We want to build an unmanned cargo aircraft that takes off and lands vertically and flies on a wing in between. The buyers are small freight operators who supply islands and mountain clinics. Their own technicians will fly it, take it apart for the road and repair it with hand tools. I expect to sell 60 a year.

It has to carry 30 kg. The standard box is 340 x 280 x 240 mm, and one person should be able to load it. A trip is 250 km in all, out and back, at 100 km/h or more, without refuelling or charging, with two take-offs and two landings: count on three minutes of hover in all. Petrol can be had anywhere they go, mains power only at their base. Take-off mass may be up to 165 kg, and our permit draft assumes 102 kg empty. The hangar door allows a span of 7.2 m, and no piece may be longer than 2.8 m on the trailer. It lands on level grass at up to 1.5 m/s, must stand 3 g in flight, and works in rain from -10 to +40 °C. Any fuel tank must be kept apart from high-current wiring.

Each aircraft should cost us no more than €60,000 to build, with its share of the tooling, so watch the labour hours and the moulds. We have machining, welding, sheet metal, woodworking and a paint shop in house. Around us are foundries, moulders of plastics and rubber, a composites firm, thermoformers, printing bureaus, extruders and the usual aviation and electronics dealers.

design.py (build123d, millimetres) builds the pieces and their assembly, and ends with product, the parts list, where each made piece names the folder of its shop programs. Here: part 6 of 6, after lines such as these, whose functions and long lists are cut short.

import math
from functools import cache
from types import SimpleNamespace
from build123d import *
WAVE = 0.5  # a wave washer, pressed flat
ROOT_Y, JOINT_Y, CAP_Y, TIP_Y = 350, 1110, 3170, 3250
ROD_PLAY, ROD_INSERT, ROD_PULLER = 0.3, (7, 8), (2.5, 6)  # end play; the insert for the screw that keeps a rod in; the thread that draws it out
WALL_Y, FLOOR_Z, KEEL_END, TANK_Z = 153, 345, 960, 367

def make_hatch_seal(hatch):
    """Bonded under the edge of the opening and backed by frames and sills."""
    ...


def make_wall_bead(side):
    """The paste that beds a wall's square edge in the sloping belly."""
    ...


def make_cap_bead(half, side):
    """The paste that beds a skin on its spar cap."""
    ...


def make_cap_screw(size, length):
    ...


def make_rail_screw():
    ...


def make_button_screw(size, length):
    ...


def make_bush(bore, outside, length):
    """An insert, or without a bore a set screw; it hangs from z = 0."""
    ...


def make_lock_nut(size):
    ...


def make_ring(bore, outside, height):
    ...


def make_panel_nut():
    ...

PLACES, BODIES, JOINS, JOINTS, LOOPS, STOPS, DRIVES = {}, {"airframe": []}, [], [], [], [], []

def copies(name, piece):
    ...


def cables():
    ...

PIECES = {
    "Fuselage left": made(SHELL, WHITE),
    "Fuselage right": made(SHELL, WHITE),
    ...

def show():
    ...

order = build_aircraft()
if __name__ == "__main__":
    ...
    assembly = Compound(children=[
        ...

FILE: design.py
        *copies("Rear hatch seal", make_hatch_seal("rear")),  # Rear hatch seal
        *copies("Upper bead left", make_cap_bead(1, 1)),  # Upper bead left
        *copies("Upper bead right", make_cap_bead(1, -1)),  # Upper bead right
        *copies("Lower bead left", make_cap_bead(-1, 1)),  # Lower bead left
        *copies("Lower bead right", make_cap_bead(-1, -1)),  # Lower bead right
        *copies("Wall bead left", make_wall_bead(1)),  # Wall bead left
        *copies("Wall bead right", make_wall_bead(-1)),  # Wall bead right
        *copies("Screw M3x6", make_cap_screw(3, 6)),  # Screw M3x6
        *copies("Screw M3x10", make_cap_screw(3, 10)),  # Screw M3x10
        *copies("Screw M4x10", make_cap_screw(4, 10)),  # Screw M4x10
        *copies("Screw M4x12", make_cap_screw(4, 12)),  # Screw M4x12
        *copies("Screw M4x16", make_cap_screw(4, 16)),  # Screw M4x16
        *copies("Screw M5x10", make_cap_screw(5, 10)),  # Screw M5x10
        *copies("Screw M5x12", make_cap_screw(5, 12)),  # Screw M5x12
        *copies("Screw M5x30", make_cap_screw(5, 30)),  # Screw M5x30
        *copies("Screw M5x70", make_cap_screw(5, 70)),  # Screw M5x70
        *copies("Screw M6x12", make_cap_screw(6, 12)),  # Screw M6x12
        *copies("Screw M6x16", make_cap_screw(6, 16)),  # Screw M6x16
        *copies("Screw M6x30", make_cap_screw(6, 30)),  # Screw M6x30
        *copies("Screw M6x35", make_cap_screw(6, 35)),  # Screw M6x35
        *copies("Screw M6x60", make_cap_screw(6, 60)),  # Screw M6x60
        *copies("Screw M8x16", make_cap_screw(8, 16)),  # Screw M8x16
        *copies("Screw M8x20", make_cap_screw(8, 20)),  # Screw M8x20
        *copies("Screw M8x45", make_cap_screw(8, 45)),  # Screw M8x45
        *copies("Screw M8x80", make_cap_screw(8, 80)),  # Screw M8x80
        *copies("Screw M8x90", make_cap_screw(8, 90)),  # Screw M8x90
        *copies("Rail screw", make_rail_screw()),  # Rail screw
        *copies("Button screw M3x8", make_button_screw(3, 8)),  # Button screw M3x8
        *copies("Button screw M5x20", make_button_screw(5, 20)),  # Button screw M5x20
        *copies("Set screw M6x6", make_bush(0, 6, 6)),  # Set screw M6x6
        *copies("Insert M6", make_bush(6, *ROD_INSERT)),  # Insert M6
        *copies("Washer M8", make_ring(8.4, 16, 1.6)),  # Washer M8
        *copies("Washer M5", make_ring(5.3, 10, 1)),  # Washer M5
        *copies("Wave washer M6", make_ring(6.4, 12, WAVE)),  # Wave washer M6
        *copies("Nut M4", make_lock_nut(4)),  # Nut M4
        *copies("Nut M5", make_lock_nut(5)),  # Nut M5
        *copies("Nut M8", make_lock_nut(8)),  # Nut M8
        *copies("Panel nut", make_panel_nut()),  # Panel nut
    ])
    product = {
        "name": "VF150P hybrid VTOL cargo drone",
        "yearly": 60,
        "pieces": {name: piece if "bought" in piece else {"folder": name.lower().replace(" ", "_"), **piece} for name, piece in PIECES.items()},
        "bodies": BODIES,
        # Glue is epoxy.
        # Screws in tapped metal are set with thread locker
        "joins": JOINS,
        "joints": JOINTS,
        "loops": LOOPS,
        "stops": STOPS,
        "drives": DRIVES,
        # The centre of gravity lies at x = -33 empty and at x = 52 with this load and 12.6 kg of fuel. A full tank, 21 kg, leaves 21.6 kg for cargo.
        "tools": [{"on": "Cargo floor-1", "at": [450, 0, FLOOR_Z], "payload_kg": 30}],
        "carries": [{"on": ["Cargo floor-1"], "newtons": 300}],
        "balances": True,
        # Lift rail, 88.8 V from two strings of two packs, 350 A in hover and 700 A at peak: a plug on each pack, a 400 A fuse and two 35 mm2 leads for each
        #   string, contactor, shunt, busbars, a 200 A fuse and two 16 mm2 leads to each controller, three phase leads to its motor. The motors run sensorless
        #   and are braked by their controllers. The packs are unplugged and charged at their own sockets.
        # 28 V rail: 30 A from the generator's rectifier or the fused ground socket, and the peaks from the 7S backup pack, which floats at 4.0 V a cell and is
        #   charged at 3 A at most. It feeds the starter's relay and the servo board: eight surface servos, 4 A each when stalled and each on its own 5 A fuse,
        #   the throttle servo, and the ignition switch. The master switch under the rear hatch takes the pack off everything.
        #   Each way has its own core: 16 mm2 from the pack over the 80 A breaker to the rectifier and on to the starter, 10 mm2 behind the 50 A fuse to the board's
        #   two M5 terminals, 6 mm2 for the ground socket's 30 A and for each of the generator's three phases.
        # Essential bus, 28 V 2 A on the board, by two diodes from that rail and straight from the pack: radio, contactor's coil, and two 5 V 1 A converters,
        #   one for each of the autopilot's inputs; each of the four has its own fuse. One loom brings the autopilot's outputs and inputs to the board.
        # 12 V rail, 5 A from the regulator behind the ignition switch: ignition unit, fuel pump and the tank's valve, which shuts when switch or autopilot cuts this rail.
        # Sensors: two satellite antennas, the pitot hose and both static hoses go to the autopilot, the rear antenna to the radio, the crank's Hall pickup to the
        #   ignition unit. Engine speed, fuel level, lift current and voltage, the packs' thermistors and the controllers' reports come to the board.
        # Lift, phase and 28 V main leads are single cores; each other cable carries its own return.
        # Fuel: pickup, tank's valve, sleeved hose, steel union in the firewall, pump with filter and valve, carburettor.
        # Stop: the arming switch alone holds the contactor in. The ignition switch feeds regulator and starter's relay; the autopilot can start and shut down
        #   the engine only while it is on, and its reset stops nothing.
        "cables": cables(),
        "order": order,
        "show": show(),
        "spec": {"size": [3600, 2 * TIP_Y, 1030], "grams": 122400, "volts": 88.8},
    }
